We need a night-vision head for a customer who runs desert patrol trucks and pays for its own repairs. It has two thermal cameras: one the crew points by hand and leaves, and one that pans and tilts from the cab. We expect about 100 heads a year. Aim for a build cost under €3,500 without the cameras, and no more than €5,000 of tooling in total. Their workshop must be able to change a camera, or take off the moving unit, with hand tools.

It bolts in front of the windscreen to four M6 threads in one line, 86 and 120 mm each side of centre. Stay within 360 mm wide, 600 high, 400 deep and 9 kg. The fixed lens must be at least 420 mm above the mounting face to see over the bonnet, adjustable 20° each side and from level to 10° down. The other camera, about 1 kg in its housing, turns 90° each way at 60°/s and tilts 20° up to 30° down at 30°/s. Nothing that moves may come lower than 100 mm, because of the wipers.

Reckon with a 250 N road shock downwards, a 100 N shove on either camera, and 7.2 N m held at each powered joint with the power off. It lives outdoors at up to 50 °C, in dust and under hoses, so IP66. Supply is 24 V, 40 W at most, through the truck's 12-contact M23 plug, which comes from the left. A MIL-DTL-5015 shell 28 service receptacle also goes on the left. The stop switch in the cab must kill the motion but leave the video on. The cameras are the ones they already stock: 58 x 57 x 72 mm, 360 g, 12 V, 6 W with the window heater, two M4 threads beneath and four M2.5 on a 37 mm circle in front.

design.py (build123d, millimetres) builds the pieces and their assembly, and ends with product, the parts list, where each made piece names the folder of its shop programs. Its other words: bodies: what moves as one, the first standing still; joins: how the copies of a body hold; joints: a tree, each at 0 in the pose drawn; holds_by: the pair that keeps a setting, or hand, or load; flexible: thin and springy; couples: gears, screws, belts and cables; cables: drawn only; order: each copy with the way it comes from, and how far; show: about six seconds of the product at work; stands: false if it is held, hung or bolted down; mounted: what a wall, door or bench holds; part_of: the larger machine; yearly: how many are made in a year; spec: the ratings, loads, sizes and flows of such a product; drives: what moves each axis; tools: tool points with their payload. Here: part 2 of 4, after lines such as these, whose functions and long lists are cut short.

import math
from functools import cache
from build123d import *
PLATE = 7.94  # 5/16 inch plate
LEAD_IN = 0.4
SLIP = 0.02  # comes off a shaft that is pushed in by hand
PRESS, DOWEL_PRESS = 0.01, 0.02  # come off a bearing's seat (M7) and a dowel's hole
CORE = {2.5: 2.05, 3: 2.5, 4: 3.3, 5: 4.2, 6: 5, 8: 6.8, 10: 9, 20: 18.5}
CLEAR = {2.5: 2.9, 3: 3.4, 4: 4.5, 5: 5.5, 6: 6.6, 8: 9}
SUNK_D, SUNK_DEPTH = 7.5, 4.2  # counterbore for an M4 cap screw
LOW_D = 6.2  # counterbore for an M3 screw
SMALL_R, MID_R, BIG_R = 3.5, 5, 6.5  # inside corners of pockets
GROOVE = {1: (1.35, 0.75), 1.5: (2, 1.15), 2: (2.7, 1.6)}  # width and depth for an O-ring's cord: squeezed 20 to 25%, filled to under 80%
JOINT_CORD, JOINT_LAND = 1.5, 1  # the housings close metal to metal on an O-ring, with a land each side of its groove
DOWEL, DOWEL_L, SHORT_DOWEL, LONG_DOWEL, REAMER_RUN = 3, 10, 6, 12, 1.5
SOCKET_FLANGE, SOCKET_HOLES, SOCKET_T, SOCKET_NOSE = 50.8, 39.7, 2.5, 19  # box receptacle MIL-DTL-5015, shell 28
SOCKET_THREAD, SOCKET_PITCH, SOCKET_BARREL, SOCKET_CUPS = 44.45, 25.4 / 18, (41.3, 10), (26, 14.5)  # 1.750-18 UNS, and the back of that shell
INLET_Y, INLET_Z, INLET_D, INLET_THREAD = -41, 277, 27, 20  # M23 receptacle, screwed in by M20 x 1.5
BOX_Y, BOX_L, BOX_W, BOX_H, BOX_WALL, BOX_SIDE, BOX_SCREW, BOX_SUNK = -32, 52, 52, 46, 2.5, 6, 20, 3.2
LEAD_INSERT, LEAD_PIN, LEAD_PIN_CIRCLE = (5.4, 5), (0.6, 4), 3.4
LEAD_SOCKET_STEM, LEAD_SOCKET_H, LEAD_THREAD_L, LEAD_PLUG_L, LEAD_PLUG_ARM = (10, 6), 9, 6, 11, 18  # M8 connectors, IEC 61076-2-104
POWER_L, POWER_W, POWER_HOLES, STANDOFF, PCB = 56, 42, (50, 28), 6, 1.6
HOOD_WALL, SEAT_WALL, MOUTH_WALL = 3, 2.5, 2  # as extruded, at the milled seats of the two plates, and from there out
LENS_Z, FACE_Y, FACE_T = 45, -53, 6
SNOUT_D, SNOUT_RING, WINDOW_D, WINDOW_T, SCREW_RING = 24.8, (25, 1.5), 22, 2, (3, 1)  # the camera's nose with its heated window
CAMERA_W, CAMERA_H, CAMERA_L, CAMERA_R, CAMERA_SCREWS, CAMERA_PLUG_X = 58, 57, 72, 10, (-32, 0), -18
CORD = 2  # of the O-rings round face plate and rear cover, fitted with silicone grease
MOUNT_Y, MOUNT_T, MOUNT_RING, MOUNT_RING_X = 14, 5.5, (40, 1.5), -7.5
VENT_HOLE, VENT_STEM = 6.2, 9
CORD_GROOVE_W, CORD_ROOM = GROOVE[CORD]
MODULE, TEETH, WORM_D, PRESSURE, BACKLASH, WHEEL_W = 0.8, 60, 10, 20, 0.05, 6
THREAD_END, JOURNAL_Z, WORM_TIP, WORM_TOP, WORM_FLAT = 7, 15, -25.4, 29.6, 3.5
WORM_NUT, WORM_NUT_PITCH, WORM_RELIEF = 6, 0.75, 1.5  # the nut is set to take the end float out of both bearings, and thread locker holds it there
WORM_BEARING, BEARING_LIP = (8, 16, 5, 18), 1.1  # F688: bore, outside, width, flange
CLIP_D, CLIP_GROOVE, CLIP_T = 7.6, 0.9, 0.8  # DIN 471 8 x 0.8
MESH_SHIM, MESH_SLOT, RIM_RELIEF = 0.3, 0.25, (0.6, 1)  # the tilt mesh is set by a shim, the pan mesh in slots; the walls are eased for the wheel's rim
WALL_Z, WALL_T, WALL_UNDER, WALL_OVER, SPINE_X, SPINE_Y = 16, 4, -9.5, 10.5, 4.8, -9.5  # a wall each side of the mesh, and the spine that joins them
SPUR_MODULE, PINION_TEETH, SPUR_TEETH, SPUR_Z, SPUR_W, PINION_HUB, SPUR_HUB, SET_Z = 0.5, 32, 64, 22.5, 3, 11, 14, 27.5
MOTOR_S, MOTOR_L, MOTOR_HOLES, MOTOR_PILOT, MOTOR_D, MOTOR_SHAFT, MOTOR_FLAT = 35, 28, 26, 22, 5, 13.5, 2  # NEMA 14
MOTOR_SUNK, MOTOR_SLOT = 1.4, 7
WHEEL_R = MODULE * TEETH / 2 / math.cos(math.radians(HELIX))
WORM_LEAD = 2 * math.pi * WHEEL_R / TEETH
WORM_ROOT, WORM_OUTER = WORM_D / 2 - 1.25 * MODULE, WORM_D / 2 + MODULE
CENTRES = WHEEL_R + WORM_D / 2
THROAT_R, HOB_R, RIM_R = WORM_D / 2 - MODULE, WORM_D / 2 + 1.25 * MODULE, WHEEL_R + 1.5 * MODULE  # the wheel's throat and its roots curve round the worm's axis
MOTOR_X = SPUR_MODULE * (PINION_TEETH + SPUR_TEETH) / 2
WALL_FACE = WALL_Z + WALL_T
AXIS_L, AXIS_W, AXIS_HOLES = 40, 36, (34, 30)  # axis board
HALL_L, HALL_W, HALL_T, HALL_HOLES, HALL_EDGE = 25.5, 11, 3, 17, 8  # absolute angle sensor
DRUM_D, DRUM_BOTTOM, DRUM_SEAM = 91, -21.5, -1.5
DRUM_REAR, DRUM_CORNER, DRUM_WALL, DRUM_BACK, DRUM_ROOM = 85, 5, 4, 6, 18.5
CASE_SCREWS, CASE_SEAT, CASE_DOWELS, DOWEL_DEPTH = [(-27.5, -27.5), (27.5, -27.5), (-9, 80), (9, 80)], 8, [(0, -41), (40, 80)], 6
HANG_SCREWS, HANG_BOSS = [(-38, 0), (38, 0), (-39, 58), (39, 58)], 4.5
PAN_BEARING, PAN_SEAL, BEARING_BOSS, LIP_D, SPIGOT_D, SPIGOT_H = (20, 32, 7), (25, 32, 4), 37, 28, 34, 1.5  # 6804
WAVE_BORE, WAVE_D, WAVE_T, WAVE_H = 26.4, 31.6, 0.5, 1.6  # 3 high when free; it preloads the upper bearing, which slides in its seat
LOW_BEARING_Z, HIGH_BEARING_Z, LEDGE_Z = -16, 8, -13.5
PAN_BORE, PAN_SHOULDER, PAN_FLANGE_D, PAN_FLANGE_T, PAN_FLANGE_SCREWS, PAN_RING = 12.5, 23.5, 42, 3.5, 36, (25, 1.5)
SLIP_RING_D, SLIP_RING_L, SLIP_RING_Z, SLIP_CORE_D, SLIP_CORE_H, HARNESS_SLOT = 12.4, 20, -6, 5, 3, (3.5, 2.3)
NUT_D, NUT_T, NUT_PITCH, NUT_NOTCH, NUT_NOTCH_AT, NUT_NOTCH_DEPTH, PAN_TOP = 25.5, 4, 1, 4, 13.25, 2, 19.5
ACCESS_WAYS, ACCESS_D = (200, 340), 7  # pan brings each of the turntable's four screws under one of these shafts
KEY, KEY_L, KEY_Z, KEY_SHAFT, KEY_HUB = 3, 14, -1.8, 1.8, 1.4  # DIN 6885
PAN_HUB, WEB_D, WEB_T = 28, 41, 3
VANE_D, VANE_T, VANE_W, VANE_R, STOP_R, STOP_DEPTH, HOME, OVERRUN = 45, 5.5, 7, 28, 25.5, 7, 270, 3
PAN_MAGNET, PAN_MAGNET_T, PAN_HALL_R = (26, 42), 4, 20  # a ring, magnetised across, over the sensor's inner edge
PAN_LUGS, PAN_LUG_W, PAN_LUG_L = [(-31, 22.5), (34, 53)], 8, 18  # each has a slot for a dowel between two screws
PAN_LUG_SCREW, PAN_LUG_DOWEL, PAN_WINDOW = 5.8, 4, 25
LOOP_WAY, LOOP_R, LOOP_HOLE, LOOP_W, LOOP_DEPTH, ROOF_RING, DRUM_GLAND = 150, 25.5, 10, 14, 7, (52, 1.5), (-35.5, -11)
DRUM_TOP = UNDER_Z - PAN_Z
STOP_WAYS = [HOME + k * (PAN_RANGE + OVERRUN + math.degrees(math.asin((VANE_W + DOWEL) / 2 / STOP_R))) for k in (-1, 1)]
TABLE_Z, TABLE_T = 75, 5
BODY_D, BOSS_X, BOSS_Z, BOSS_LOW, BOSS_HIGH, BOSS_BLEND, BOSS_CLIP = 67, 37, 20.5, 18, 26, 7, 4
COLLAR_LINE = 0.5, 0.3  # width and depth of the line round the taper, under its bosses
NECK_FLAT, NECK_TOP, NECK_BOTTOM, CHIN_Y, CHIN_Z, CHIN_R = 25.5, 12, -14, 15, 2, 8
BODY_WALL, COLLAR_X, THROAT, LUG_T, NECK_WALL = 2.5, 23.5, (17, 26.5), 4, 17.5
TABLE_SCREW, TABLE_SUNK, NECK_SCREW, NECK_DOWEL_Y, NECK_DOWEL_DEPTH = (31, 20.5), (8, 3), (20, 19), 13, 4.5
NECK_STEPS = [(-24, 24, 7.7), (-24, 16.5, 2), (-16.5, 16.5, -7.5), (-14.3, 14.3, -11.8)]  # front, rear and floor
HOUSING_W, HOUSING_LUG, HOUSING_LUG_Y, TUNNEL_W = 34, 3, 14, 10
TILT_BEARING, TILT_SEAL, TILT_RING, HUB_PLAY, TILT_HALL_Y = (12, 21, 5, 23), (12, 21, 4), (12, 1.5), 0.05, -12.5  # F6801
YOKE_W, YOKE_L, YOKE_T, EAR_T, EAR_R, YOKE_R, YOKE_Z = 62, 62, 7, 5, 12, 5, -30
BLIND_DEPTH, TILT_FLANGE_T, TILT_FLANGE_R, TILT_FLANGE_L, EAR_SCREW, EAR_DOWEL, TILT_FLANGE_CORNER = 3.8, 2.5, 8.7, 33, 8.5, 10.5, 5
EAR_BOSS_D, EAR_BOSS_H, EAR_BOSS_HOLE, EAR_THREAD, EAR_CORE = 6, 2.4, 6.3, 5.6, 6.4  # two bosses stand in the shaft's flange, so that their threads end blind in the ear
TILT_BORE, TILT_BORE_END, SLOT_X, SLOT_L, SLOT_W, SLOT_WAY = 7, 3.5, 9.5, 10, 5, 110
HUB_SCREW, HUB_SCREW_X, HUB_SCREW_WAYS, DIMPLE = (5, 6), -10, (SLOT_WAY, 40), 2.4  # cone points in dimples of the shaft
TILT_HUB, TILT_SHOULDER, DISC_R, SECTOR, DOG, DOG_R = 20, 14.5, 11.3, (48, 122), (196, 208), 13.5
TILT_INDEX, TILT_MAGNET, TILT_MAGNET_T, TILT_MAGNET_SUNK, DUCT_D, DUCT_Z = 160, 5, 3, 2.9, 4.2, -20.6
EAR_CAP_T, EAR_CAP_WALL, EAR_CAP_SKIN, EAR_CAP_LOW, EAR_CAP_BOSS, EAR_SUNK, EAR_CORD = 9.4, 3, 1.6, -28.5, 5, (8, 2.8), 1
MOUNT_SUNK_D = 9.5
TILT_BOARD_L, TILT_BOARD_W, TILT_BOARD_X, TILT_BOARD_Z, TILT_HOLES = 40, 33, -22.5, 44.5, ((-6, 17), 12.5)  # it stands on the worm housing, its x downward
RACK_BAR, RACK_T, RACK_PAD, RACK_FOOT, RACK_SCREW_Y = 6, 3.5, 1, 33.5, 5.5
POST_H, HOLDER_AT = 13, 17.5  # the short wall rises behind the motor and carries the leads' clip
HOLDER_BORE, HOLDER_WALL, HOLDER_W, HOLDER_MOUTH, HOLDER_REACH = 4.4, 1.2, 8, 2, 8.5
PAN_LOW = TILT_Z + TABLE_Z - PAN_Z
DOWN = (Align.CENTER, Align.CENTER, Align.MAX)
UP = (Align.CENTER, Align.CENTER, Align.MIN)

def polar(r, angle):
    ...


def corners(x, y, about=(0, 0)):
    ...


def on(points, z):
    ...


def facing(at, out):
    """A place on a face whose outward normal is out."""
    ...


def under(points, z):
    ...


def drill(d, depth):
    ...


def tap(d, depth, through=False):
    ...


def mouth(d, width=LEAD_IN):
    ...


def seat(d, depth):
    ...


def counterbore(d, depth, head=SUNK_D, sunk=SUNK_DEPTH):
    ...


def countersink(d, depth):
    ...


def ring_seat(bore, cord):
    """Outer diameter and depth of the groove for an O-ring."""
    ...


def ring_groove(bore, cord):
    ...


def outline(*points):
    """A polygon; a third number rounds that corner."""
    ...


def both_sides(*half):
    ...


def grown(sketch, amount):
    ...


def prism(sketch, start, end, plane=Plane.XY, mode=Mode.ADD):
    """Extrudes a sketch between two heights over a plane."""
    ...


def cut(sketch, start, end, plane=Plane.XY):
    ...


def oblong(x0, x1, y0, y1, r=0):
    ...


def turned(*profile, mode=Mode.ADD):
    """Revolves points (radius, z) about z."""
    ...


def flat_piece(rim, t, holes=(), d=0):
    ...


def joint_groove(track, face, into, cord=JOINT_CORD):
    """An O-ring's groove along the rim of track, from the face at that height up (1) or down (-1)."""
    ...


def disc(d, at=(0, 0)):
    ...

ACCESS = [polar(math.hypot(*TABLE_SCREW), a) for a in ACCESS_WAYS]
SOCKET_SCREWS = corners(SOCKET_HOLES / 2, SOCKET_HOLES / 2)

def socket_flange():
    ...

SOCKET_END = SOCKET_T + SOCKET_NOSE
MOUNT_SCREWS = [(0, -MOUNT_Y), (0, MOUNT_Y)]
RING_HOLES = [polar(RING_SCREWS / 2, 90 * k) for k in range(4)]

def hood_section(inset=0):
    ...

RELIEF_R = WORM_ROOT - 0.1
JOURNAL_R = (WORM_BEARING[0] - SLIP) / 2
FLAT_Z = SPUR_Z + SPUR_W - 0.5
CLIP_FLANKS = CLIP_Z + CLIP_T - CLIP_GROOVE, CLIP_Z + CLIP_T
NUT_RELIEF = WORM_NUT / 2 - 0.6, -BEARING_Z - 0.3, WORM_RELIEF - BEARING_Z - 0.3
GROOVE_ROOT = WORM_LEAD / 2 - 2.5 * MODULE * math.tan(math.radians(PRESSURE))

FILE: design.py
@cache
def make_worm():
    """One start, right-handed; it has a bearing each side of the mesh."""
    out = WORM_OUTER + 0.1
    flank = (out - WORM_ROOT) * math.tan(math.radians(PRESSURE))
    section = Plane.XZ * outline((WORM_ROOT, -GROOVE_ROOT / 2), (out, -GROOVE_ROOT / 2 - flank), (out, GROOVE_ROOT / 2 + flank), (WORM_ROOT, GROOVE_ROOT / 2))
    with BuildPart() as groove:
        with BuildLine() as path:
            Helix(WORM_LEAD, WORM_LEAD, WORM_D / 2)
        sweep(section, path.line, is_frenet=True)
    with BuildPart() as p:
        turned((0, WORM_TIP), (WORM_NUT / 2 - 0.5, WORM_TIP), (WORM_NUT / 2, WORM_TIP + 0.5), (WORM_NUT / 2, NUT_RELIEF[2]),
               (JOURNAL_R - 0.3, NUT_RELIEF[2]), (JOURNAL_R, NUT_RELIEF[2] + 0.3),
               (JOURNAL_R, -JOURNAL_Z), (RELIEF_R, -JOURNAL_Z), (RELIEF_R, -THREAD_END), (WORM_OUTER, -THREAD_END), (WORM_OUTER, THREAD_END), (RELIEF_R, THREAD_END),
               (RELIEF_R, JOURNAL_Z), (JOURNAL_R, JOURNAL_Z), (JOURNAL_R, WORM_TOP - 0.3), (JOURNAL_R - 0.3, WORM_TOP), (0, WORM_TOP))
        for root, low, high in (NUT_RELIEF, (CLIP_D / 2, *CLIP_FLANKS)):
            turned((root, low), (WORM_D, low), (WORM_D, high), (root, high), mode=Mode.SUBTRACT)
        turns = math.ceil(THREAD_END / WORM_LEAD)
        for turn in range(-turns - 1, turns + 1):
            add(groove.part.moved(Pos(0, 0, turn * WORM_LEAD)), mode=Mode.SUBTRACT)
        cut(oblong(WORM_FLAT, WORM_D, -WORM_D, WORM_D), FLAT_Z, WORM_TOP)
    return p.part


MOTOR_SCREWS = corners(MOTOR_HOLES / 2, MOTOR_HOLES / 2)
AXIS_SCREWS = corners(AXIS_HOLES[0] / 2, AXIS_HOLES[1] / 2)


def housing_walls(under, spine, half):
    """The motor's wall and the spine; the motor goes in through a slot, and then forward onto its pilot."""
    end = MOTOR_X + MOTOR_S / 2
    prism(outline((under, -half), (end, -half, 4), (end, half, 4), (under, half)), WALL_Z, WALL_FACE)
    prism(oblong(spine, SPINE_X, -half, SPINE_Y), -WALL_Z, WALL_Z)
    cut(oblong(MOTOR_X, end, -MOTOR_SLOT / 2, MOTOR_SLOT / 2), WALL_Z, WALL_FACE)
    with Locations((MOTOR_X, 0, WALL_FACE)):
        drill(MOTOR_PILOT + 0.1, WALL_T)
        with Locations(*MOTOR_SCREWS):
            counterbore(3, WALL_T, LOW_D, MOTOR_SUNK)


def bearing_seats():
    with Locations((0, 0, WALL_FACE), *under([(0, 0)], -WALL_FACE)):
        drill(WORM_BEARING[1] - PRESS, WALL_T)
        mouth(WORM_BEARING[1] - PRESS, 0.3)


HOUSING_SOLE = NECK_TOP + LUG_T + MESH_SHIM - CENTRES
NECK_SCREWS = corners(*NECK_SCREW)
NECK_DOWELS = [(-NECK_SCREW[0], k * NECK_DOWEL_Y) for k in (-1, 1)]
TILT_BOARD_SCREWS = [(x, k * TILT_HOLES[1]) for x in TILT_HOLES[0] for k in (-1, 1)]
RACK_SCREWS = [(TILT_HOLES[0][1], k * RACK_SCREW_Y) for k in (-1, 1)]


def rim_relief():
    return oblong(-TUNNEL_W / 2, TUNNEL_W / 2, -WALL_Z - RIM_RELIEF[1], WALL_Z + RIM_RELIEF[1], 1.8)


def make_worm_housing():
    """The tilt worm's. Its sole is screwed down on a shim on the taper's floor; its spine carries the tilt board."""
    half, (y, z) = HOUSING_W / 2, (v + HOUSING_LUG for v in NECK_SCREW)
    with BuildPart() as p:
        housing_walls(HOUSING_SOLE, HOUSING_SOLE, half)
        with BuildSketch() as wall:
            add(oblong(HOUSING_SOLE, SPINE_X, -half, half))
            with Locations((POST_H / 2, 0)):
                SlotCenterToCenter(POST_H, 2 * WALL_OVER)
            fillet(wall.vertices().filter_by(lambda v: abs(v.X - SPINE_X) < 0.01 and abs(v.Y) < WALL_OVER + 0.01), BIG_R)
        prism(wall.sketch, -WALL_FACE, -WALL_Z)
        prism(outline((-HOUSING_LUG_Y, -z), (-HOUSING_LUG_Y, z), (-y, z, HOUSING_LUG), (-y, -z, HOUSING_LUG)), HOUSING_SOLE, WALL_UNDER, Plane.YZ)
        for k in (-1, 1):
            prism(outline((HOUSING_LUG_Y, k * WALL_Z), (HOUSING_LUG_Y, k * z), (y, k * z, HOUSING_LUG), (y, k * WALL_Z)), HOUSING_SOLE, WALL_UNDER, Plane.YZ)
        cut(oblong(-TUNNEL_W / 2, TUNNEL_W / 2, -z, z), HOUSING_SOLE, WALL_UNDER, Plane.YZ)
        cut(rim_relief(), WALL_UNDER, WALL_UNDER + RIM_RELIEF[0], Plane.YZ)
        bearing_seats()
        with Locations(*[facing((TILT_BOARD_Z - x - CENTRES, -half, z), (0, -1, 0)) for x, z in RACK_SCREWS]):
            tap(3, half + SPINE_Y, through=True)
        with Locations(*under([(HOLDER_AT, 0)], -WALL_FACE)):
            tap(3, WALL_T, through=True)
        for d, places in ((CLEAR[3], NECK_SCREWS), (DOWEL + SLIP, NECK_DOWELS)):
            with Locations(*[facing((WALL_UNDER, a, b), (1, 0, 0)) for a, b in places]):
                drill(d, WALL_UNDER - HOUSING_SOLE)
    return p.part


PAN_FIX = [(x, y + k * PAN_LUG_SCREW) for x, y in PAN_LUGS for k in (-1, 1)]
PAN_BOARD_SCREWS = [(MOTOR_X + x, y) for x, y in AXIS_SCREWS]


def make_pan_worm_housing():
    """It slides toward the wheel along two dowels, which take the worm's thrust, until the backlash is 0.05. The wall behind the motor carries the axis board."""
    half, end = MOTOR_S / 2, MOTOR_X + AXIS_L / 2 + 0.5
    with BuildPart() as p:
        housing_walls(WALL_UNDER, -SPINE_X, half)
        prism(outline((WALL_UNDER, -half), (end, -half, 2), (end, half, 2), (WALL_UNDER, half)) - disc(PAN_WINDOW, (MOTOR_X, 0)), -WALL_FACE, -WALL_Z)
        for z, y in PAN_LUGS:
            k, x = math.copysign(1, z), y - CENTRES
            prism(oblong(x - PAN_LUG_L / 2, x + PAN_LUG_L / 2, k * WALL_FACE, z + k * PAN_LUG_W / 2), -SPINE_Y, -LEDGE_Z, Plane.XZ)
        deep, long = RIM_RELIEF
        for k in (-1, 1):
            cut(outline((WALL_UNDER, k * WALL_Z), (WALL_UNDER + deep, k * WALL_Z), (WALL_UNDER, k * (WALL_Z + long))), -half, half, Plane.XZ)
        bearing_seats()
        with Locations(*[facing((y - CENTRES, SPINE_Y, z), (0, 1, 0)) for z, y in PAN_FIX]):
            drill(CLEAR[3], SPINE_Y - LEDGE_Z)
        with BuildSketch() as slots:
            with Locations(*[(y - CENTRES, z) for z, y in PAN_LUGS]):
                SlotCenterToCenter(2 * MESH_SLOT, DOWEL + SLIP)
        cut(slots.sketch, -SPINE_Y, -LEDGE_Z, Plane.XZ)
        with Locations(*under(PAN_BOARD_SCREWS, -WALL_FACE)):
            tap(2.5, WALL_T, through=True)
    return p.part


def gear_outline(module, teeth):
    """Involute teeth; one stands on +x."""
    pitch, pressure = module * teeth / 2, math.radians(PRESSURE)
    base, root, tip = pitch * math.cos(pressure), pitch - 1.25 * module, pitch + module
    involute = lambda a: math.tan(a) - a
    half = lambda r: math.degrees((math.pi * pitch / teeth - BACKLASH) / 2 / pitch + involute(pressure) - involute(math.acos(min(1, base / r))))
    with BuildSketch() as s:
        with BuildLine():
            for k in range(teeth):
                a = k * 360 / teeth
                rise, fall = ([polar(r, a + side * half(r)) for r in (root, pitch, tip)] for side in (-1, 1))
                ThreePointArc(*rise)
                ThreePointArc(rise[2], polar(tip, a), fall[2])
                ThreePointArc(*fall[::-1])
                Line(fall[0], polar(root, a + 360 / teeth - half(root)))
        make_face()
    return s.sketch


def spur_hub(hub):
    return [(hub / 2 - 0.3, WORM_TOP), (hub / 2, WORM_TOP - 0.3), (hub / 2, SPUR_Z + SPUR_W)]


def spur_gear(teeth, hub, bore):
    with BuildPart() as p:
        prism(gear_outline(SPUR_MODULE, teeth), SPUR_Z, SPUR_Z + SPUR_W)
        turned((0, WORM_TOP), *spur_hub(hub), (0, SPUR_Z + SPUR_W))
        with Locations(*under([(0, 0)], SPUR_Z)):
            seat(bore, WORM_TOP - SPUR_Z)
        with Locations(facing((hub / 2, 0, SET_Z), (1, 0, 0))):
            tap(3, hub / 2, through=True)
    return p.part


def make_motor_pinion():
    return spur_gear(PINION_TEETH, PINION_HUB, MOTOR_D)


def make_spur_wheel():
    return spur_gear(SPUR_TEETH, SPUR_HUB, WORM_BEARING[0])


def wheel_root(z):
    return CENTRES - math.sqrt(HOB_R ** 2 - z ** 2)


def wheel_flank(r, z, side):
    """The point at radius r, in the plane z, of a flank that the worm's thread rolls on; the gap stands on +x."""
    lead, slope = WORM_LEAD / 2 / math.pi, side * math.tan(math.radians(PRESSURE))
    low, high = WHEEL_R - 2 * MODULE, WHEEL_R + 2 * MODULE
    while high - low > 1e-7:
        x = (low + high) / 2
        on_worm = math.hypot(CENTRES - x, z)
        y = (WHEEL_R - x) * on_worm / (lead * z / on_worm + slope * (CENTRES - x))  # here the thread's normal meets the pitch point
        low, high = (x, high) if math.hypot(x, y) < r else (low, x)
    at_rest = lead * math.atan2(z, CENTRES - x) + side * (WORM_LEAD / 4 + BACKLASH / 2) - slope * (on_worm - WORM_D / 2)
    return polar(r, math.degrees(math.atan2(y, x) - (y - at_rest) / WHEEL_R))


def tooth_gap():
    half = WHEEL_W / 2 + 0.2
    with BuildPart(mode=Mode.PRIVATE) as gap:
        for z in (-half, -half / 2, 0, half / 2, half):
            root, top = wheel_root(z), RIM_R + 0.2
            rise, fall = ([wheel_flank(r, z, side) for r in (root, (root + top) / 2, top)] for side in (-1, 1))
            with BuildSketch(Plane.XY.offset(z)):
                with BuildLine():
                    ThreePointArc(*rise)
                    Line(rise[2], fall[2])
                    ThreePointArc(*fall[::-1])
                    Line(fall[0], rise[0])
                make_face()
        loft()
    return gap.part


@cache
def toothed_rim():
    """Throated, so that the worm bears along a line across each tooth; a tooth stands on +x in the middle plane."""
    gap = tooth_gap()
    with BuildPart() as p:
        Cylinder(RIM_R, WHEEL_W)
        Torus(CENTRES, THROAT_R, mode=Mode.SUBTRACT)
        with PolarLocations(0, TEETH, start_angle=180 / TEETH):
            add(gap, mode=Mode.SUBTRACT)
    return p.part


def keyway():
    return oblong(0, PAN_BEARING[0] / 2 + KEY_HUB, -KEY / 2, KEY / 2)


VANE_Z = LOW_BEARING_Z + PAN_BEARING[2]
PAN_WHEEL_LOW = [(PAN_HUB / 2 - 0.3, VANE_Z + VANE_T), (PAN_HUB / 2, VANE_Z + VANE_T + 0.3), (PAN_HUB / 2, -WHEEL_W / 2)]
PAN_WHEEL_HIGH = [(PAN_HUB / 2, WHEEL_W / 2), (PAN_HUB / 2, HIGH_BEARING_Z - 0.5), (PAN_SHOULDER / 2, HIGH_BEARING_Z - 0.5), (PAN_SHOULDER / 2, HIGH_BEARING_Z)]


def make_pan_wheel():
    with BuildPart() as p:
        turned((0, PAN_WHEEL_LOW[0][1]), *PAN_WHEEL_LOW, *PAN_WHEEL_HIGH[1:], (0, HIGH_BEARING_Z))
        add(toothed_rim())
        cut(disc(WEB_D) - disc(PAN_HUB), WEB_T - WHEEL_W / 2, WHEEL_W / 2)
        with Locations((0, 0, HIGH_BEARING_Z)):
            drill(PAN_BEARING[0], HIGH_BEARING_Z - VANE_Z)
        with Locations(*under([(0, 0)], VANE_Z + VANE_T)):
            mouth(PAN_BEARING[0])
        cut(keyway(), VANE_Z, HIGH_BEARING_Z)
    return p.part


def make_pan_vane():
    """It holds the angle sensor's magnet; its arm meets the stop pins."""
    with BuildPart() as p:
        with BuildSketch() as s:
            Circle(VANE_D / 2)
            add(oblong(0, VANE_R, -VANE_W / 2, VANE_W / 2))
            fillet(s.vertices().filter_by(lambda v: v.X > VANE_R - 1), 0.5)
            fillet(s.vertices().filter_by(lambda v: 0 < v.X < VANE_D / 2 and abs(v.Y) > 1), 1.7)
        prism(s.sketch, 0.5, VANE_T)
        prism(disc(PAN_SHOULDER), 0, 0.5)
        with Locations(*under([(0, 0)], 0)):
            seat(PAN_BEARING[0], VANE_T)
        cut(keyway(), 0, VANE_T)
        cut(disc(PAN_MAGNET[1] + 0.1) - disc(PAN_MAGNET[0] - 0.3), 0.5, 0.5 + PAN_MAGNET_T)
    return p.part


TILT_SEAT_X = NECK_WALL - BEARING_LIP
HUB_END = TILT_SEAT_X - HUB_PLAY
TILT_WHEEL_HUB = [(TILT_HUB / 2, WHEEL_W / 2), (TILT_HUB / 2, HUB_END - 1), (TILT_SHOULDER / 2, HUB_END - 1), (TILT_SHOULDER / 2, HUB_END)]


def radial(r, angle, z):
    return facing((*polar(r, angle), z), (*polar(1, angle), 0))


def wedge(r, start, end):
    with BuildSketch() as s:
        with BuildLine():
            arc = CenterArc((0, 0), r, start, end - start)
            Polyline(arc @ 1, (0, 0), arc @ 0)
        make_face()
    return s.sketch


def sector_outline():
    """What is left of the rim: the toothed sector, and a dog; each meets a floor of the neck just past one end of the tilt."""
    with BuildSketch() as s:
        Circle(DISC_R)
        add(wedge(RIM_R + MODULE, *SECTOR))
        add(wedge(DOG_R, *DOG))
        fillet(s.vertices().filter_by(lambda v: abs(math.hypot(v.X, v.Y) - DISC_R) < 0.01 and abs(v.Y) > 1), 1.7)
    return s.sketch


def cable_slot(r):
    with BuildSketch() as s:
        SlotOverall(SLOT_L, SLOT_W)
    return Plane(origin=(0, 0, SLOT_X), x_dir=(0, 0, 1), z_dir=(*polar(1, SLOT_WAY), 0)), s.sketch, r


def make_tilt_wheel():
    with BuildPart() as p:
        add(toothed_rim())
        prism(sector_outline(), -WHEEL_W, WHEEL_W, mode=Mode.INTERSECT)
        turned((0, -HUB_END), *[(r, -z) for r, z in TILT_WHEEL_HUB[:0:-1]], *TILT_WHEEL_HUB[1:], (0, HUB_END))
        with Locations((0, 0, HUB_END)):
            seat(TILT_BEARING[0], 2 * HUB_END)
        plane, slot, r = cable_slot(TILT_HUB / 2)
        cut(slot, 0, r, plane)
        with Locations(*[radial(TILT_HUB / 2, a, HUB_SCREW_X) for a in HUB_SCREW_WAYS]):
            tap(HUB_SCREW[0], TILT_HUB / 2 - TILT_BORE / 2, through=True)
        with Locations(radial(DISC_R, TILT_INDEX, 0)):
            drill(TILT_MAGNET + 0.1, TILT_MAGNET_SUNK)
    return p.part


# ---- Pan drive
PAN_SEAT, SEAL_LAND = PAN_BEARING[0] / 2, (PAN_SEAL[0] - SLIP) / 2
PAN_THREAD_Z = HIGH_BEARING_Z + PAN_BEARING[2]
PAN_SHAFT_OUTSIDE = [(PAN_FLANGE_D / 2, PAN_LOW - PAN_FLANGE_T), (PAN_FLANGE_D / 2, PAN_LOW), (SEAL_LAND, PAN_LOW), (SEAL_LAND, LOW_BEARING_Z - 2),
                     (PAN_SHOULDER / 2, LOW_BEARING_Z - 0.2), (PAN_SHOULDER / 2, LOW_BEARING_Z), (PAN_SEAT - SLIP / 2, LOW_BEARING_Z),
                     (PAN_SEAT - SLIP / 2, PAN_THREAD_Z - 2), (PAN_SEAT - 0.75, PAN_THREAD_Z - 2), (PAN_SEAT - 0.75, PAN_THREAD_Z), (PAN_SEAT, PAN_THREAD_Z),
                     (PAN_SEAT, PAN_TOP - 0.6), (PAN_SEAT - 0.6, PAN_TOP)]
PAN_FLANGE_HOLES = [polar(PAN_FLANGE_SCREWS / 2, 45 + 90 * k) for k in range(4)]
PAN_FLANGE_DOWEL = -PAN_FLANGE_SCREWS / 2, 0
FLARE = 1  # both ends of the bore are eased for the harness


def make_pan_shaft():
    low, (width, depth) = PAN_LOW - PAN_FLANGE_T, HARNESS_SLOT
    with BuildPart() as p:
        turned(*PAN_SHAFT_OUTSIDE, (PAN_BORE / 2 + FLARE, PAN_TOP), (PAN_BORE / 2, PAN_TOP - FLARE), (PAN_BORE / 2, low + FLARE), (PAN_BORE / 2 + FLARE, low))
        cut(oblong(0, PAN_FLANGE_D, -width / 2, width / 2), low, low + depth)
        with Locations(*on(PAN_FLANGE_HOLES, PAN_LOW)):
            tap(3, PAN_FLANGE_T, through=True)
        with Locations((*PAN_FLANGE_DOWEL, PAN_LOW)):
            drill(DOWEL - DOWEL_PRESS, PAN_FLANGE_T)
        with BuildSketch(Plane(origin=(*polar(PAN_SEAT, HOME), KEY_Z), x_dir=(0, 0, 1), z_dir=(*polar(1, HOME), 0))):
            SlotOverall(KEY_L, KEY)
        extrude(amount=-KEY_SHAFT, mode=Mode.SUBTRACT)
    return p.part


NUT_OUTSIDE = [(PAN_SHOULDER / 2, 0), (NUT_D / 2, 0.8), (NUT_D / 2, NUT_T)]


def make_lock_nut():
    """Slim enough to turn inside the wave washer; notched for a pin spanner."""
    with BuildPart() as p:
        turned((PAN_SEAT, 0), *NUT_OUTSIDE, (PAN_SEAT, NUT_T))
        with BuildSketch(Plane.XY.offset(NUT_T)):
            with PolarLocations(NUT_NOTCH_AT, 4):
                Circle(NUT_NOTCH / 2)
        extrude(amount=-NUT_NOTCH_DEPTH, mode=Mode.SUBTRACT)
    return p.part


def drum_outline(inset=0, back=0):
    r = DRUM_D / 2 - inset
    with BuildSketch() as s:
        with BuildLine():
            CenterArc((0, 0), r, 180, 180)
            Polyline((r, 0), (r, DRUM_REAR - back), (-r, DRUM_REAR - back), (-r, 0))
        make_face()
        if not inset:
            fillet(s.vertices().group_by(Axis.Y)[-1], DRUM_CORNER)
    return s.sketch


def drum_room(*islands):
    """The inside of a half of the drum, round further islands. Screws, dowels and the two shafts stand outside the O-ring."""
    rim = GROOVE[JOINT_CORD][0] + 2 * JOINT_LAND
    with BuildSketch() as s:
        add(drum_outline(DRUM_WALL + SMALL_R, DRUM_BACK + SMALL_R))
        for d, places in ((CLEAR[4], CASE_SCREWS), (DOWEL, CASE_DOWELS), (ACCESS_D, ACCESS)):
            with Locations(*places):
                Circle(d / 2 + rim + SMALL_R, mode=Mode.SUBTRACT)
        for island in islands:
            add(grown(island, SMALL_R), mode=Mode.SUBTRACT)
    return grown(Sketch([f for f in s.faces() if f.area > 20]), SMALL_R)


def drum_track():
    return grown(drum_room(), JOINT_LAND + GROOVE[JOINT_CORD][0] / 2)


STOP_PINS = [polar(STOP_R, a) for a in STOP_WAYS]
PAN_HALL = Rot(0, 0, HOME - 90) * Pos(0, PAN_HALL_R, LEDGE_Z)
PAN_HALL_SCREWS = [tuple((PAN_HALL * Pos(x, HALL_EDGE, 0)).position)[:2] for x in (-HALL_HOLES / 2, HALL_HOLES / 2)]
ROOF_RING_AT = polar((LOOP_R + LOOP_W / 2 - SPIGOT_D / 2) / 2, LOOP_WAY)


def make_lower_drum():
    hub = [disc(BEARING_BOSS)] + [disc(8, at) for at in STOP_PINS]
    ledges = [oblong(math.copysign(WALL_FACE + 4, x), math.copysign(DRUM_D, x), y - PAN_LUG_L / 2, y + PAN_LUG_L / 2, 2) for x, y in PAN_LUGS]
    ledges.append(oblong(-HALL_L / 2, HALL_L / 2, -DRUM_D, 0))
    with BuildPart() as p:
        prism(drum_outline(), DRUM_BOTTOM, DRUM_SEAM)
        chamfer(p.edges().filter_by(Axis.Z, reverse=True), LEAD_IN)
        cut(drum_room(), VANE_Z, DRUM_SEAM)
        cut(drum_room(*hub), LEDGE_Z, VANE_Z)
        cut(drum_room(*hub, *ledges), -DRUM_ROOM, LEDGE_Z)
        joint_groove(drum_track(), DRUM_SEAM, -1)
        with Locations((0, 0, VANE_Z)):
            seat(PAN_BEARING[1] - PRESS, PAN_BEARING[2])
            drill(LIP_D, VANE_Z - DRUM_BOTTOM)
        with Locations(*under([(0, 0)], DRUM_BOTTOM)):
            seat(PAN_SEAL[1], PAN_SEAL[2])
        with Locations(*on(CASE_SCREWS, DRUM_SEAM)):
            tap(4, 10)
        with Locations(*on(ACCESS, DRUM_SEAM)):
            drill(ACCESS_D, DRUM_SEAM - DRUM_BOTTOM)
        for places, z, depth in ((CASE_DOWELS, DRUM_SEAM, DOWEL_DEPTH), (STOP_PINS, VANE_Z, STOP_DEPTH), (PAN_LUGS, LEDGE_Z, PAN_LUG_DOWEL)):
            with Locations(*on(places, z)):
                drill(DOWEL - DOWEL_PRESS, depth + REAMER_RUN)
        with Locations(*on(PAN_FIX, LEDGE_Z)):
            tap(3, 4.8)
        with Locations(*on(PAN_HALL_SCREWS, LEDGE_Z)):
            tap(2.5, 5.1)
        with Locations(facing((DRUM_GLAND[0], DRUM_REAR, DRUM_GLAND[1]), (0, 1, 0))):
            tap(8, DRUM_BACK + 1, through=True)
    return p.part


def make_upper_drum():
    with BuildPart() as p:
        prism(drum_outline(), DRUM_SEAM, DRUM_TOP)
        chamfer(p.edges().group_by(Axis.Z)[0], LEAD_IN)
        prism(disc(SPIGOT_D), DRUM_TOP, DRUM_TOP + SPIGOT_H)
        chamfer(p.edges().group_by(Axis.Z)[-1], LEAD_IN)
        cut(drum_room(), DRUM_SEAM, HIGH_BEARING_Z)
        cut(drum_room(disc(BEARING_BOSS), *[disc(2 * HANG_BOSS, at) for at in HANG_SCREWS]), HIGH_BEARING_Z, DRUM_ROOM)
        add(Pos(*ROOF_RING_AT, DRUM_TOP) * ring_groove(*ROOF_RING), mode=Mode.SUBTRACT)
        with Locations(*under([(0, 0)], HIGH_BEARING_Z)):
            seat(PAN_BEARING[1] + SLIP, PAN_BEARING[2] + WAVE_H)
            drill(LIP_D, DRUM_TOP)
        with Locations(*on(CASE_SCREWS, DRUM_TOP)):
            counterbore(4, DRUM_TOP - DRUM_SEAM, SUNK_D, DRUM_TOP - DRUM_SEAM - CASE_SEAT)
        with Locations(*on(HANG_SCREWS, DRUM_TOP)):
            tap(5, 8.5)
        with Locations(*on(ACCESS, DRUM_TOP)):
            drill(ACCESS_D, DRUM_TOP - DRUM_SEAM)
        with Locations(*under(CASE_DOWELS, DRUM_SEAM)):
            drill(DOWEL + SLIP, DOWEL_L - DOWEL_DEPTH + REAMER_RUN)
        with Locations((*polar(LOOP_R, LOOP_WAY), DRUM_TOP)):
            drill(LOOP_HOLE, DRUM_TOP - DRUM_ROOM)
    return p.part


def make_axis_board():
    """The pan motor's."""
    return flat_piece(oblong(-AXIS_L / 2, AXIS_L / 2, -AXIS_W / 2, AXIS_W / 2, 2), PCB, AXIS_SCREWS, 2.7)

# ---- Panning body
TABLE_SCREWS = corners(*TABLE_SCREW)
TILT_HALL_SCREWS = [(x, TILT_HALL_Y - HALL_EDGE) for x in (-HALL_HOLES / 2, HALL_HOLES / 2)]
EAR_SCREWS = [(-EAR_SCREW, -EAR_SCREW), (EAR_SCREW, -EAR_SCREW)]


def make_turntable():
    """The four screws that lead into the taper lie on bonded seals; the other four stand outside its O-ring."""
    with BuildPart() as p:
        prism(disc(DRUM_D), 0, TABLE_T)
        chamfer(p.edges().filter_by(GeomType.CIRCLE), LEAD_IN)
        joint_groove(table_track(), 0, 1)
        with Locations(*under([(0, 0)], 0)):
            drill(PAN_SEAL[0], TABLE_T)
            drill(*ring_seat(*PAN_RING))
        with Locations(*under([PAN_FLANGE_DOWEL], 0)):
            drill(DOWEL + SLIP, SHORT_DOWEL - PAN_FLANGE_T + 1)
        with Locations(*on(TABLE_SCREWS, TABLE_T)):
            countersink(3, TABLE_T)
        with Locations(*on(PAN_FLANGE_HOLES, TABLE_T)):
            counterbore(3, TABLE_T, *TABLE_SUNK)
    return p.part


def neck_outline():
    return disc(BODY_D) & oblong(-NECK_FLAT, NECK_FLAT, -BODY_D, BODY_D)


def neck_track():
    return grown(grown(neck_outline(), -JOINT_LAND - GROOVE[JOINT_CORD][0] / 2 - MID_R), MID_R)


def taper_room():
    x, y = BOSS_X - BODY_WALL, BOSS_LOW - BODY_WALL
    return disc(BODY_D - 2 * BODY_WALL) + oblong(-x, x, -y, y, BIG_R)


def table_track():
    return grown(grown(taper_room(), BODY_WALL / 2 + MID_R), -MID_R)


def collar_room():
    x = COLLAR_X - BIG_R
    return grown(disc(BODY_D - 2 * BODY_WALL - 2 * BIG_R) & oblong(-x, x, -BODY_D, BODY_D), BIG_R)


def throat_outline():
    return oblong(-THROAT[0], THROAT[0], -THROAT[1], THROAT[1], BIG_R)


COLLAR_LINE_Z = BOSS_Z - 0.1 - COLLAR_LINE[0]


def make_taper():
    with BuildPart() as p:
        prism(disc(BODY_D), BOSS_Z, TABLE_Z)
        prism(both_sides((BOSS_LOW, BOSS_Z), (BOSS_HIGH, TABLE_Z)), -BOSS_X, BOSS_X, Plane.YZ)
        fillet(p.edges().filter_by(GeomType.ELLIPSE), BOSS_BLEND)
        fillet(p.edges().filter_by(lambda e: abs(e.center().X) > BOSS_X - 0.1 and e.bounding_box().size.Z > 1), 1.5)
        turned((BOSS_X + 0.5, BOSS_Z), (DRUM_D, BOSS_Z), (DRUM_D, BOSS_Z + 2 * BOSS_CLIP), (BOSS_X + 0.5 + 2 * BOSS_CLIP, BOSS_Z + 2 * BOSS_CLIP), mode=Mode.SUBTRACT)
        prism(neck_outline(), NECK_TOP, BOSS_Z)
        cut(disc(DRUM_D) - grown(neck_outline(), -COLLAR_LINE[1]), COLLAR_LINE_Z, COLLAR_LINE_Z + COLLAR_LINE[0])
        cut(taper_room(), BOSS_Z + 3, TABLE_Z)
        cut(collar_room(), NECK_TOP + LUG_T, BOSS_Z + 3)
        cut(throat_outline(), NECK_TOP, NECK_TOP + LUG_T)
        joint_groove(neck_track(), NECK_TOP, 1)
        with Locations(*on(TABLE_SCREWS, TABLE_Z)):
            tap(3, 8.5)
        for d, places in ((CLEAR[3], NECK_SCREWS), (DOWEL + SLIP, NECK_DOWELS)):
            with Locations(*under(places, NECK_TOP)):
                drill(d, LUG_T)
    return p.part


def make_mesh_shim():
    """Cut in several gauges round this one; the fitter takes that which leaves the tilt mesh 0.05 of backlash."""
    with BuildPart() as p:
        with BuildSketch():
            add(grown(collar_room(), -0.2) - throat_outline())
            with Locations(*NECK_SCREWS):
                Circle(CLEAR[3] / 2, mode=Mode.SUBTRACT)
            with Locations(*NECK_DOWELS):
                Circle(DOWEL / 2 + 0.1, mode=Mode.SUBTRACT)
        extrude(amount=MESH_SHIM)
    return p.part


TILT_SEAT_D = TILT_BEARING[1] + SLIP  # the bearings are pushed in by hand from inside, and bonded


def make_neck():
    with BuildPart() as p:
        prism(neck_outline(), NECK_BOTTOM, NECK_TOP)
        slope = (CHIN_Z - NECK_BOTTOM) / (BODY_D / 2 - CHIN_Y)
        side = both_sides((CHIN_Y, NECK_BOTTOM, CHIN_R), (BODY_D / 2 + 2, CHIN_Z + 2 * slope), (BODY_D / 2 + 2, NECK_TOP))
        prism(side, -BODY_D, BODY_D, Plane.YZ, Mode.INTERSECT)
        for front, rear, floor in NECK_STEPS:
            cut(oblong(-NECK_WALL, NECK_WALL, front, rear, MID_R), floor, NECK_TOP)
        with Locations(*[facing((k * NECK_FLAT, 0, 0), (k, 0, 0)) for k in (-1, 1)]):
            seat(TILT_SEAT_D, NECK_FLAT - NECK_WALL)
        with Locations(*[facing((k * NECK_WALL, 0, 0), (-k, 0, 0)) for k in (-1, 1)]):
            mouth(TILT_SEAT_D)
        with Locations(*on(NECK_SCREWS, NECK_TOP)):
            tap(3, 7.5)
        with Locations(*on(NECK_DOWELS, NECK_TOP)):
            drill(DOWEL - DOWEL_PRESS, NECK_DOWEL_DEPTH + REAMER_RUN)
        with Locations(*on(TILT_HALL_SCREWS, NECK_STEPS[1][2])):
            tap(2.5, 5.1)
    return p.part


RACK_SOLE = TILT_BOARD_X + HOUSING_W / 2


def make_board_carrier():
    """A fork under the tilt board, drawn in the board's axes; its foot is screwed to the worm housing, and its arms stand clear of the motor."""
    (top, low), y = TILT_HOLES
    inner, outer, foot, half = y - RACK_BAR / 2, y + RACK_BAR / 2, TILT_BOARD_Z - RACK_FOOT, RACK_BAR / 2
    fork = outline((low + 4, -outer, 2), (low + 4, outer, 2), (top - half, outer, 2), (top - half, inner, 2), (foot, inner, MID_R), (foot, -inner, MID_R),
                   (top - half, -inner, 2), (top - half, -outer, 2))
    with BuildPart() as p:
        prism(fork, -RACK_PAD - RACK_T, -RACK_PAD)
        prism(fork & oblong(foot, TILT_BOARD_L, -outer, outer), RACK_SOLE, -RACK_PAD)
        with Locations(*TILT_BOARD_SCREWS):
            Cylinder(2.6, RACK_PAD, align=DOWN)
            tap(2.5, -RACK_SOLE, through=True)
        with Locations(*on(RACK_SCREWS, -RACK_PAD)):
            countersink(3, -RACK_SOLE)
    return p.part


def make_tilt_board():
    return flat_piece(oblong(-TILT_BOARD_L / 2, TILT_BOARD_L / 2, -TILT_BOARD_W / 2, TILT_BOARD_W / 2, 2), PCB, TILT_BOARD_SCREWS, 2.7)


# ---- Yoke and tilt shaft
def ear_outline(length=YOKE_L, low=YOKE_Z, r=EAR_R, *corner):
    """Straight flanks that touch a round top."""
    normal = math.atan2(low, length / 2) + math.acos(r / math.hypot(length / 2, low))
    return outline((-length / 2, low, *corner), (length / 2, low, *corner), (0, r / math.sin(normal), r))


UNDERSLUNG = Pos(0, 0, YOKE_Z) * Rot(0, 180, 0)  # the moving camera hangs upside down, and is set to invert its video


def make_yoke():
    inner = YOKE_W / 2 - EAR_T
    with BuildPart() as p:
        prism(ear_outline(), -YOKE_W / 2, YOKE_W / 2, Plane.YZ)
        cut(oblong(-inner, inner, YOKE_Z + YOKE_T, 2 * EAR_R, YOKE_R), -YOKE_L, YOKE_L, Plane.XZ)
        with Locations(facing((YOKE_W / 2, 0, 0), (1, 0, 0))):
            drill(TILT_BEARING[0], YOKE_W - EAR_T + BLIND_DEPTH)
            drill(*ring_seat(*TILT_RING))
        with Locations(*[facing((YOKE_W / 2 + EAR_BOSS_H, y, z), (1, 0, 0)) for y, z in EAR_SCREWS]):
            Cylinder(EAR_BOSS_D / 2, EAR_BOSS_H, align=DOWN)
            drill(3, EAR_THREAD)
            drill(CORE[3], EAR_CORE)
        with Locations(facing((YOKE_W / 2, 0, -EAR_DOWEL), (1, 0, 0))):
            drill(DOWEL - DOWEL_PRESS, SHORT_DOWEL - TILT_FLANGE_T + 0.5)
        with Locations(*on(MOUNT_SCREWS, YOKE_Z + YOKE_T)):
            counterbore(5, YOKE_T, MOUNT_SUNK_D, YOKE_T - MOUNT_T)
        add(UNDERSLUNG * Pos(MOUNT_RING_X, 0) * ring_groove(*MOUNT_RING), mode=Mode.SUBTRACT)
        with Locations(facing((YOKE_W / 2 + DUCT_D, 0, DUCT_Z + DUCT_D), (1, 0, 1))):
            drill(DUCT_D, 5 * DUCT_D)
    return p.part


TILT_R = (TILT_BEARING[0] - SLIP) / 2
TILT_END = EAR_T - YOKE_W / 2 - BLIND_DEPTH + 0.5
TILT_FACE = YOKE_W / 2 + TILT_FLANGE_T
TILT_STEM = [(TILT_R - 0.7, TILT_END), (TILT_R, TILT_END + 1.2), (TILT_R, YOKE_W / 2)]  # its end leads in through the seals


def make_tilt_shaft():
    with BuildPart() as p:
        turned((0, TILT_END), *TILT_STEM, (0, YOKE_W / 2))
        prism(ear_outline(TILT_FLANGE_L, -EAR_SCREW - TILT_FLANGE_CORNER, TILT_FLANGE_R, TILT_FLANGE_CORNER), YOKE_W / 2, TILT_FACE)
        with Locations((0, 0, TILT_FACE)):
            drill(TILT_BORE, TILT_FACE - TILT_BORE_END)
            mouth(TILT_BORE, FLARE)
            with Locations(*EAR_SCREWS):
                drill(EAR_BOSS_HOLE, TILT_FLANGE_T)
            with Locations((0, -EAR_DOWEL)):
                drill(DOWEL, TILT_FLANGE_T)
        plane, slot, r = cable_slot(TILT_R)
        cut(slot, 0, r, plane)
        with Locations(*[radial(TILT_R, a, HUB_SCREW_X) for a in HUB_SCREW_WAYS]):
            mouth(0, DIMPLE)
    return p.part


def ear_cap_outline(inset=0):
    rim = ear_outline() & oblong(-YOKE_L, YOKE_L, EAR_CAP_LOW, 2 * EAR_R)
    return grown(grown(rim, -EAR_CAP_WALL - 2.5), EAR_CAP_WALL + 2.5 - inset)


def ear_track():
    return ear_cap_outline(EAR_CAP_WALL / 2)


def make_ear_cap():
    with BuildPart() as p:
        prism(ear_cap_outline(), 0, EAR_CAP_T)
        cut(ear_cap_outline(EAR_CAP_WALL), 0, TILT_FLANGE_T)
        joint_groove(ear_track(), 0, 1, EAR_CORD)
        with BuildSketch() as room:
            add(grown(ear_cap_outline(EAR_CAP_WALL), -2.45))
            with Locations(*EAR_SCREWS):
                Circle(EAR_CAP_BOSS + 2.45, mode=Mode.SUBTRACT)
        cut(grown(room.sketch, 2.45), 0, EAR_CAP_T - EAR_CAP_SKIN)
        with Locations(*on(EAR_SCREWS, EAR_CAP_T)):
            counterbore(3, EAR_CAP_T, *EAR_SUNK)
    return p.part


# ---- Bought parts
def shank(d, length):
    turned((0, 0), (0, -length), (0.38 * d, -length), (d / 2, 0.12 * d - length), (d / 2, 0))


def hex_socket(flats, top, depth):
    with BuildSketch() as s:
        RegularPolygon(flats / 2, 6, major_radius=False)
    cut(s.sketch, top - depth, top)


@cache
def make_cap_screw(d, length):
    head, key = {2.5: (4.5, 2), 3: (5.5, 2.5), 4: (7, 3), 5: (8.5, 4)}[d]
    with BuildPart() as p:
        shank(d, length)
        turned((0, 0), (head / 2, 0), (head / 2, 0.9 * d), (head / 2 - 0.1 * d, d), (0, d))
        hex_socket(key, d, 0.55 * d)
    return p.part


@cache
def make_button_screw(d, length):
    head, high, key = {2.5: (4.7, 1.4, 1.5), 3: (5.7, 1.65, 2), 4: (7.6, 2.2, 2.5), 5: (9.5, 2.75, 3), 8: (14, 4.4, 5)}[d]
    with BuildPart() as p:
        shank(d, length)
        with BuildSketch(Plane.XZ):
            with BuildLine():
                Polyline((0.65 * key, high), (0, high), (0, 0), (head / 2, 0), (head / 2, 0.15 * high))
                RadiusArc((0.65 * key, high), (head / 2, 0.15 * high), 0.6 * head)
            make_face()
        revolve(axis=Axis.Z)
        hex_socket(key, high, 0.6 * high)
    return p.part


@cache
def make_countersunk_screw(d, length):
    head, key = 2.24 * d, {3: 2, 5: 3}[d]
    with BuildPart() as p:
        shank(d, length)
        turned((0, 0), (head / 2, 0), (0, -head / 2))
        hex_socket(key, 0, 0.4 * d)
    return p.part


def chamfered_hexagon(flats, high):
    hexagon(flats, 0, high)
    turned((0, 0), (flats / 2, 0), (0.6 * flats, 0.6), (0.6 * flats, high - 0.6), (flats / 2, high), (0, high), mode=Mode.INTERSECT)


def make_hexagon_screw(d, length):
    with BuildPart() as p:
        chamfered_hexagon(*{5: (8, 3.5), 6: (10, 4)}[d])
        shank(d, length)
    return p.part


def make_nut(d, flats, high):
    with BuildPart() as p:
        chamfered_hexagon(flats, high)
        cut(disc(d), 0, high)
    return p.part


def make_set_screw(d, length):
    with BuildPart() as p:
        shank(d, length)
        hex_socket(d / 2, 0, 0.4 * d)
    return p.part


CONE_TIP = 1.25


def make_cone_screw(d, length):
    with BuildPart() as p:
        turned((0, 0), (0, -length), (CONE_TIP / 2, -length), (d / 2, (d - CONE_TIP) / 2 - length), (d / 2, 0))
        hex_socket(d / 2, 0, 0.4 * d)
    return p.part


def make_o_ring(bore, cord):
    with BuildPart() as p:
        Torus((bore + cord) / 2, cord / 2)
    return p.part


def make_ring(bore, outside, high):
    with BuildPart() as p:
        turned((bore / 2, 0), (outside / 2, 0), (outside / 2, high), (bore / 2, high))
    return p.part


def make_pin(d, length):
    with BuildPart() as p:
        Cylinder(d / 2, length, align=UP)
        chamfer(p.edges().filter_by(GeomType.CIRCLE), d / 10)
    return p.part


def ball_track(bore, outside, width, play=0, mode=Mode.ADD):
    with Locations((0, 0, width / 2)):
        Torus((bore + outside) / 4, (outside - bore) / 8 + play, mode=mode)


def make_inner_ring(bore, outside, width, flange=0):
    """With the deep groove that its balls run in."""
    with BuildPart() as p:
        add(make_ring(bore, bore + 0.32 * (outside - bore), width))
        ball_track(bore, outside, width, SLIP, Mode.SUBTRACT)
    return p.part


def make_outer_ring(bore, outside, width, flange=0):
    """With its balls and seals."""
    with BuildPart() as p:
        r, rim = (bore + 0.36 * (outside - bore)) / 2, (bore + 0.7 * (outside - bore)) / 2
        turned((r, 0.3), (rim, 0.3), (rim, 0), (outside / 2, 0), (outside / 2, width), (rim, width), (rim, width - 0.3), (r, width - 0.3))
        ball_track(bore, outside, width)
        if flange:
            turned((rim, 0), (flange / 2, 0), (flange / 2, BEARING_LIP), (rim, BEARING_LIP))
    return p.part


def make_lip_seal(shaft, outside, width):
    """The air side is z = 0; the lip is smaller than the shaft, the rubber rim larger than its seat."""
    r, o = shaft / 2, outside / 2 + 0.05
    with BuildPart() as p:
        turned((r + 0.8, 0), (o, 0), (o, width - 0.3), (o - 0.3, width), (o - 1, width), (o - 1, 1.2), (r + 1.7, 1.2), (r + 1.2, 0.8 * width), (r + 0.5, 0.8 * width), (r - 0.15, 0.6 * width))
    return p.part


def make_circlip():
    with BuildPart() as p:
        with BuildSketch():
            with Locations((0, 0.3)):
                Circle(CLIP_D / 2 + 1.2)
            add(oblong(-3.3, 3.3, -6.2, 0))
            Circle(CLIP_D / 2, mode=Mode.SUBTRACT)
            add(oblong(-0.9, 0.9, -7, 0), mode=Mode.SUBTRACT)
            with Locations((-2.1, -5.1), (2.1, -5.1)):
                Circle(0.6, mode=Mode.SUBTRACT)
        extrude(amount=CLIP_T)
    return p.part


def make_wave_washer():
    wave = (WAVE_H - WAVE_T) / 2
    edges = [Edge.make_spline([(*polar(d / 2, a), wave + wave * math.cos(math.radians(3 * a))) for a in range(0, 360, 10)], periodic=True) for d in (WAVE_BORE, WAVE_D)]
    with BuildPart() as p:
        extrude(Face.make_surface_from_curves(*edges), WAVE_T, dir=(0, 0, 1))
    return p.part


def make_slip_ring_case():
    with BuildPart() as p:
        prism(disc(SLIP_RING_D), 0, SLIP_RING_L)
        with Locations((0, 0, SLIP_RING_L)):
            drill(SLIP_CORE_D + 0.1, SLIP_RING_L - 2)
    return p.part


def make_slip_ring_core():
    with BuildPart() as p:
        prism(disc(SLIP_CORE_D), 2.1, SLIP_RING_L + SLIP_CORE_H)
    return p.part


def make_key():
    with BuildPart() as p:
        with BuildSketch():
            SlotOverall(KEY_L, KEY)
        extrude(amount=KEY)
    return p.part


def make_motor():
    """The flange is z = 0 and the shaft points down; the leads leave at the back."""
    with BuildPart() as p:
        with BuildSketch() as s:
            Rectangle(MOTOR_S, MOTOR_S)
            chamfer(s.vertices(), 4)
        extrude(amount=MOTOR_L)
        prism(disc(MOTOR_PILOT), -2, 0)
        with Locations(*under([(0, 0)], -2)):
            drill(MOTOR_D + 0.2, 8)
        with Locations(*under(MOTOR_SCREWS, 0)):
            drill(3, 4)
    return p.part


def make_motor_shaft():
    with BuildPart() as p:
        prism(disc(MOTOR_D - SLIP), -MOTOR_SHAFT, 5.8)
        chamfer(p.edges().group_by(Axis.Z)[0], 0.3)
        cut(oblong(MOTOR_FLAT, MOTOR_D, -MOTOR_D, MOTOR_D), -MOTOR_SHAFT, -4)
    return p.part


def make_hall_sensor():
    """It senses at the edge y = 0."""
    with BuildPart() as p:
        prism(oblong(-HALL_L / 2, HALL_L / 2, 0, HALL_W, 2), 0, HALL_T)
        with Locations(*[(x, HALL_EDGE, HALL_T) for x in (-HALL_HOLES / 2, HALL_HOLES / 2)]):
            drill(CLEAR[2.5], HALL_T)
    return p.part


SNOUT_L = FACE_T - 0.3


def make_camera():
    """Its front is z = 0; the socket at the back is drawn with its plug."""
    with BuildPart() as p:
        prism(oblong(-CAMERA_W / 2, CAMERA_W / 2, -CAMERA_H / 2, CAMERA_H / 2, CAMERA_R), -CAMERA_L, 0)
        chamfer(p.edges().group_by(Axis.Z)[0], 2)
        prism(disc(SNOUT_D), 0, SNOUT_L)
        with Locations((0, 0, SNOUT_L)):
            drill(WINDOW_D, WINDOW_T)
        prism(disc(10, (CAMERA_PLUG_X, 0)), -CAMERA_L - 11, -CAMERA_L)
        with Locations(*on(RING_HOLES, 0)):
            drill(2.5, 6)
        with Locations(*[facing((0, -CAMERA_H / 2, FACE_Y + FACE_T - y), (0, -1, 0)) for y in CAMERA_SCREWS]):
            drill(4, 6)
    return p.part


def make_window():
    with BuildPart() as p:
        Cylinder(WINDOW_D / 2, WINDOW_T, align=UP)
    return p.part


def make_laid_ring(track, cord):
    """An O-ring as it lies along the rim of track."""
    path = track.wire()
    with BuildPart() as p:
        with BuildSketch(Plane(origin=path @ 0, z_dir=path % 0)):
            Circle(cord / 2)
        sweep(path=path)
    return p.part


def rim_track():
    return hood_section(SEAT_WALL + CORD_ROOM - CORD / 2)


def hexagon(flats, start, end):
    with BuildSketch() as s:
        RegularPolygon(flats / 2, 6, major_radius=False)
    prism(s.sketch, start, end)


GLAND_H, GLAND_THREAD = 14, 10


def make_gland():
    with BuildPart() as p:
        hexagon(11, 0, 3)
        hexagon(11, 4.5, 11)
        turned((0, -GLAND_THREAD), (4, -GLAND_THREAD), (4, 4.5), (5.3, 4.5), (5.3, 11), (3.8, GLAND_H), (0, GLAND_H))
        cut(disc(4), -GLAND_THREAD, GLAND_H)
    return p.part


def contacts(poles):
    """Four stand on a circle; of more, one stands in the middle."""
    outer = poles - (poles > 4)
    return [polar(LEAD_PIN_CIRCLE / 2, 360 * k / outer) for k in range(outer)] + [(0, 0)] * (poles - outer)


def make_lead_socket(poles):
    (d, length), floor = LEAD_SOCKET_STEM, LEAD_SOCKET_H - LEAD_THREAD_L
    with BuildPart() as p:
        hexagon(12, 0, 3)
        prism(disc(d), -length, LEAD_SOCKET_H)
        cut(disc(8) - disc(LEAD_INSERT[0]), floor, LEAD_SOCKET_H)
        cut(disc(8), floor + LEAD_INSERT[1], LEAD_SOCKET_H)
        with Locations(*on(contacts(poles), floor + LEAD_INSERT[1])):
            drill(LEAD_PIN[0] + 0.1, LEAD_PIN[1])
    return p.part


def make_lead_plug(poles):
    """Angled: the lead leaves along +x."""
    with BuildPart() as p:
        turned((0, 0.2 - LEAD_THREAD_L), (4, 0.2 - LEAD_THREAD_L), (4, 0), (5, 0), (5, 6), (4.5, 6), (4.5, LEAD_PLUG_L + 4.5, 2), (0, LEAD_PLUG_L + 4.5))
        with Locations(facing((0, 0, LEAD_PLUG_L), (1, 0, 0))):
            Cone(4.2, 3, LEAD_PLUG_ARM, align=UP)
        cut(disc(LEAD_INSERT[0] + 0.2), -LEAD_THREAD_L, -0.5)
        with Locations(*on(contacts(poles), -0.5)):
            Cylinder(LEAD_PIN[0] / 2, LEAD_PIN[1], align=DOWN)
    return p.part


def make_lead_clip():
    """The leads are pushed in from +x."""
    r = HOLDER_BORE / 2 + HOLDER_WALL
    with BuildPart() as p:
        with BuildSketch() as s:
            add(oblong(-HOLDER_W / 2, HOLDER_REACH, 0, HOLDER_WALL))
            with Locations((HOLDER_REACH, r)):
                Circle(r)
                Circle(HOLDER_BORE / 2, mode=Mode.SUBTRACT)
                Rectangle(r, HOLDER_MOUTH, align=(Align.MIN, Align.CENTER), mode=Mode.SUBTRACT)
        prism(s.sketch, -HOLDER_W / 2, HOLDER_W / 2, Plane.XZ)
        cut(disc(CLEAR[3]), 0, HOLDER_WALL)
    return p.part


def make_grommet():
    roof, r = DRUM_TOP - DRUM_ROOM, LOOP_HOLE / 2
    with BuildPart() as p:
        turned((r - 1.2, -1.2, 1), (r + 1.5, -1.2, 0.6), (r + 1.5, 0), (r, 0), (r, roof), (r + 1.5, roof), (r + 1.5, roof + 1.2, 0.6), (r - 1.2, roof + 1.2, 1))
    return p.part


def make_vent():
    with BuildPart() as p:
        hexagon(10, 0, 2.2)
        turned((0, 2.2), (5, 2.2), (5, 3, 0.6), (0, 3.5))
        shank(6, VENT_STEM)
    return p.part


def make_standoff():
    with BuildPart() as p:
        hexagon(5, 0, STANDOFF)
        shank(2.5, 6)
        with Locations((0, 0, STANDOFF)):
            drill(2.5, 4.5)
    return p.part


def make_service_socket():
    r, (barrel, back), (cups, end) = SOCKET_THREAD / 2, SOCKET_BARREL, SOCKET_CUPS
    with BuildPart() as p:
        prism(socket_flange(), 0, SOCKET_T)
        turned((0, -end), (cups / 2, -end), (cups / 2, -back), (barrel / 2, -back), (barrel / 2, 0), (r, 0), (r, SOCKET_END - 0.9), (r - 0.9, SOCKET_END),
               (r - 3, SOCKET_END), (r - 3, SOCKET_T + 4), (0, SOCKET_T + 4))
        with Locations(*on(SOCKET_SCREWS, SOCKET_T)):
            drill(CLEAR[3], SOCKET_T)
    return p.part


INLET_H = 22.5


def make_inlet_socket():
    with BuildPart() as p:
        turned((0, -BOX_SIDE), (INLET_THREAD / 2, -BOX_SIDE), (INLET_THREAD / 2, 0), (INLET_D / 2, 0), (INLET_D / 2, INLET_H - 1), (INLET_D / 2 - 1, INLET_H),
               (11.5, INLET_H), (11.5, INLET_H + 9), (9.5, INLET_H + 9), (9.5, INLET_H - 6), (0, INLET_H - 6))
    return p.part


PLUG_L = 74


def make_vehicle_plug():
    with BuildPart() as p:
        turned((11.5, 0), (14, 0), (15, 1), (15, 12), (14.2, 13), (14.2, 16), (15, 17), (15, 28), (13, 30), (12, 38, 10), (8.5, 50, 20), (6.5, PLUG_L), (0, PLUG_L), (0, 10), (11.5, 10))
    return p.part


def make_cable_tie():
    with BuildPart() as p:
        turned((6.85, 0), (7.8, 0), (7.8, 2.5), (6.65, 2.5))
        prism(oblong(7, 10.5, -2.2, 2.2), -0.8, 3.3)
    return p.part


# ---- Places
def flat(origin, x, z):
    return Plane(origin=origin, x_dir=x, z_dir=z).location


def side_plate(x, z):
    return flat((x, 0, z), (0, 1, 0), (1, 0, 0))


def from_behind(points):
    return [facing((x, PLATE, z), (0, 1, 0)) for x, z in points]


def from_side(points, x, z):
    return [facing((k * (x - SUNK_DEPTH), a, z + b), (k, 0, 0)) for k in (-1, 1) for a, b in points]


def spin(wheel):
    """How far a worm is turned for its groove to meet a wheel that stands at this angle."""
    return 180 - TEETH * ((90 - wheel) % (360 / TEETH))


def bedded(ring):
    """An O-ring in its groove, under a face at z = 0."""
    return Pos(0, 0, -ring_seat(*ring)[1] / 2) * make_o_ring(*ring)
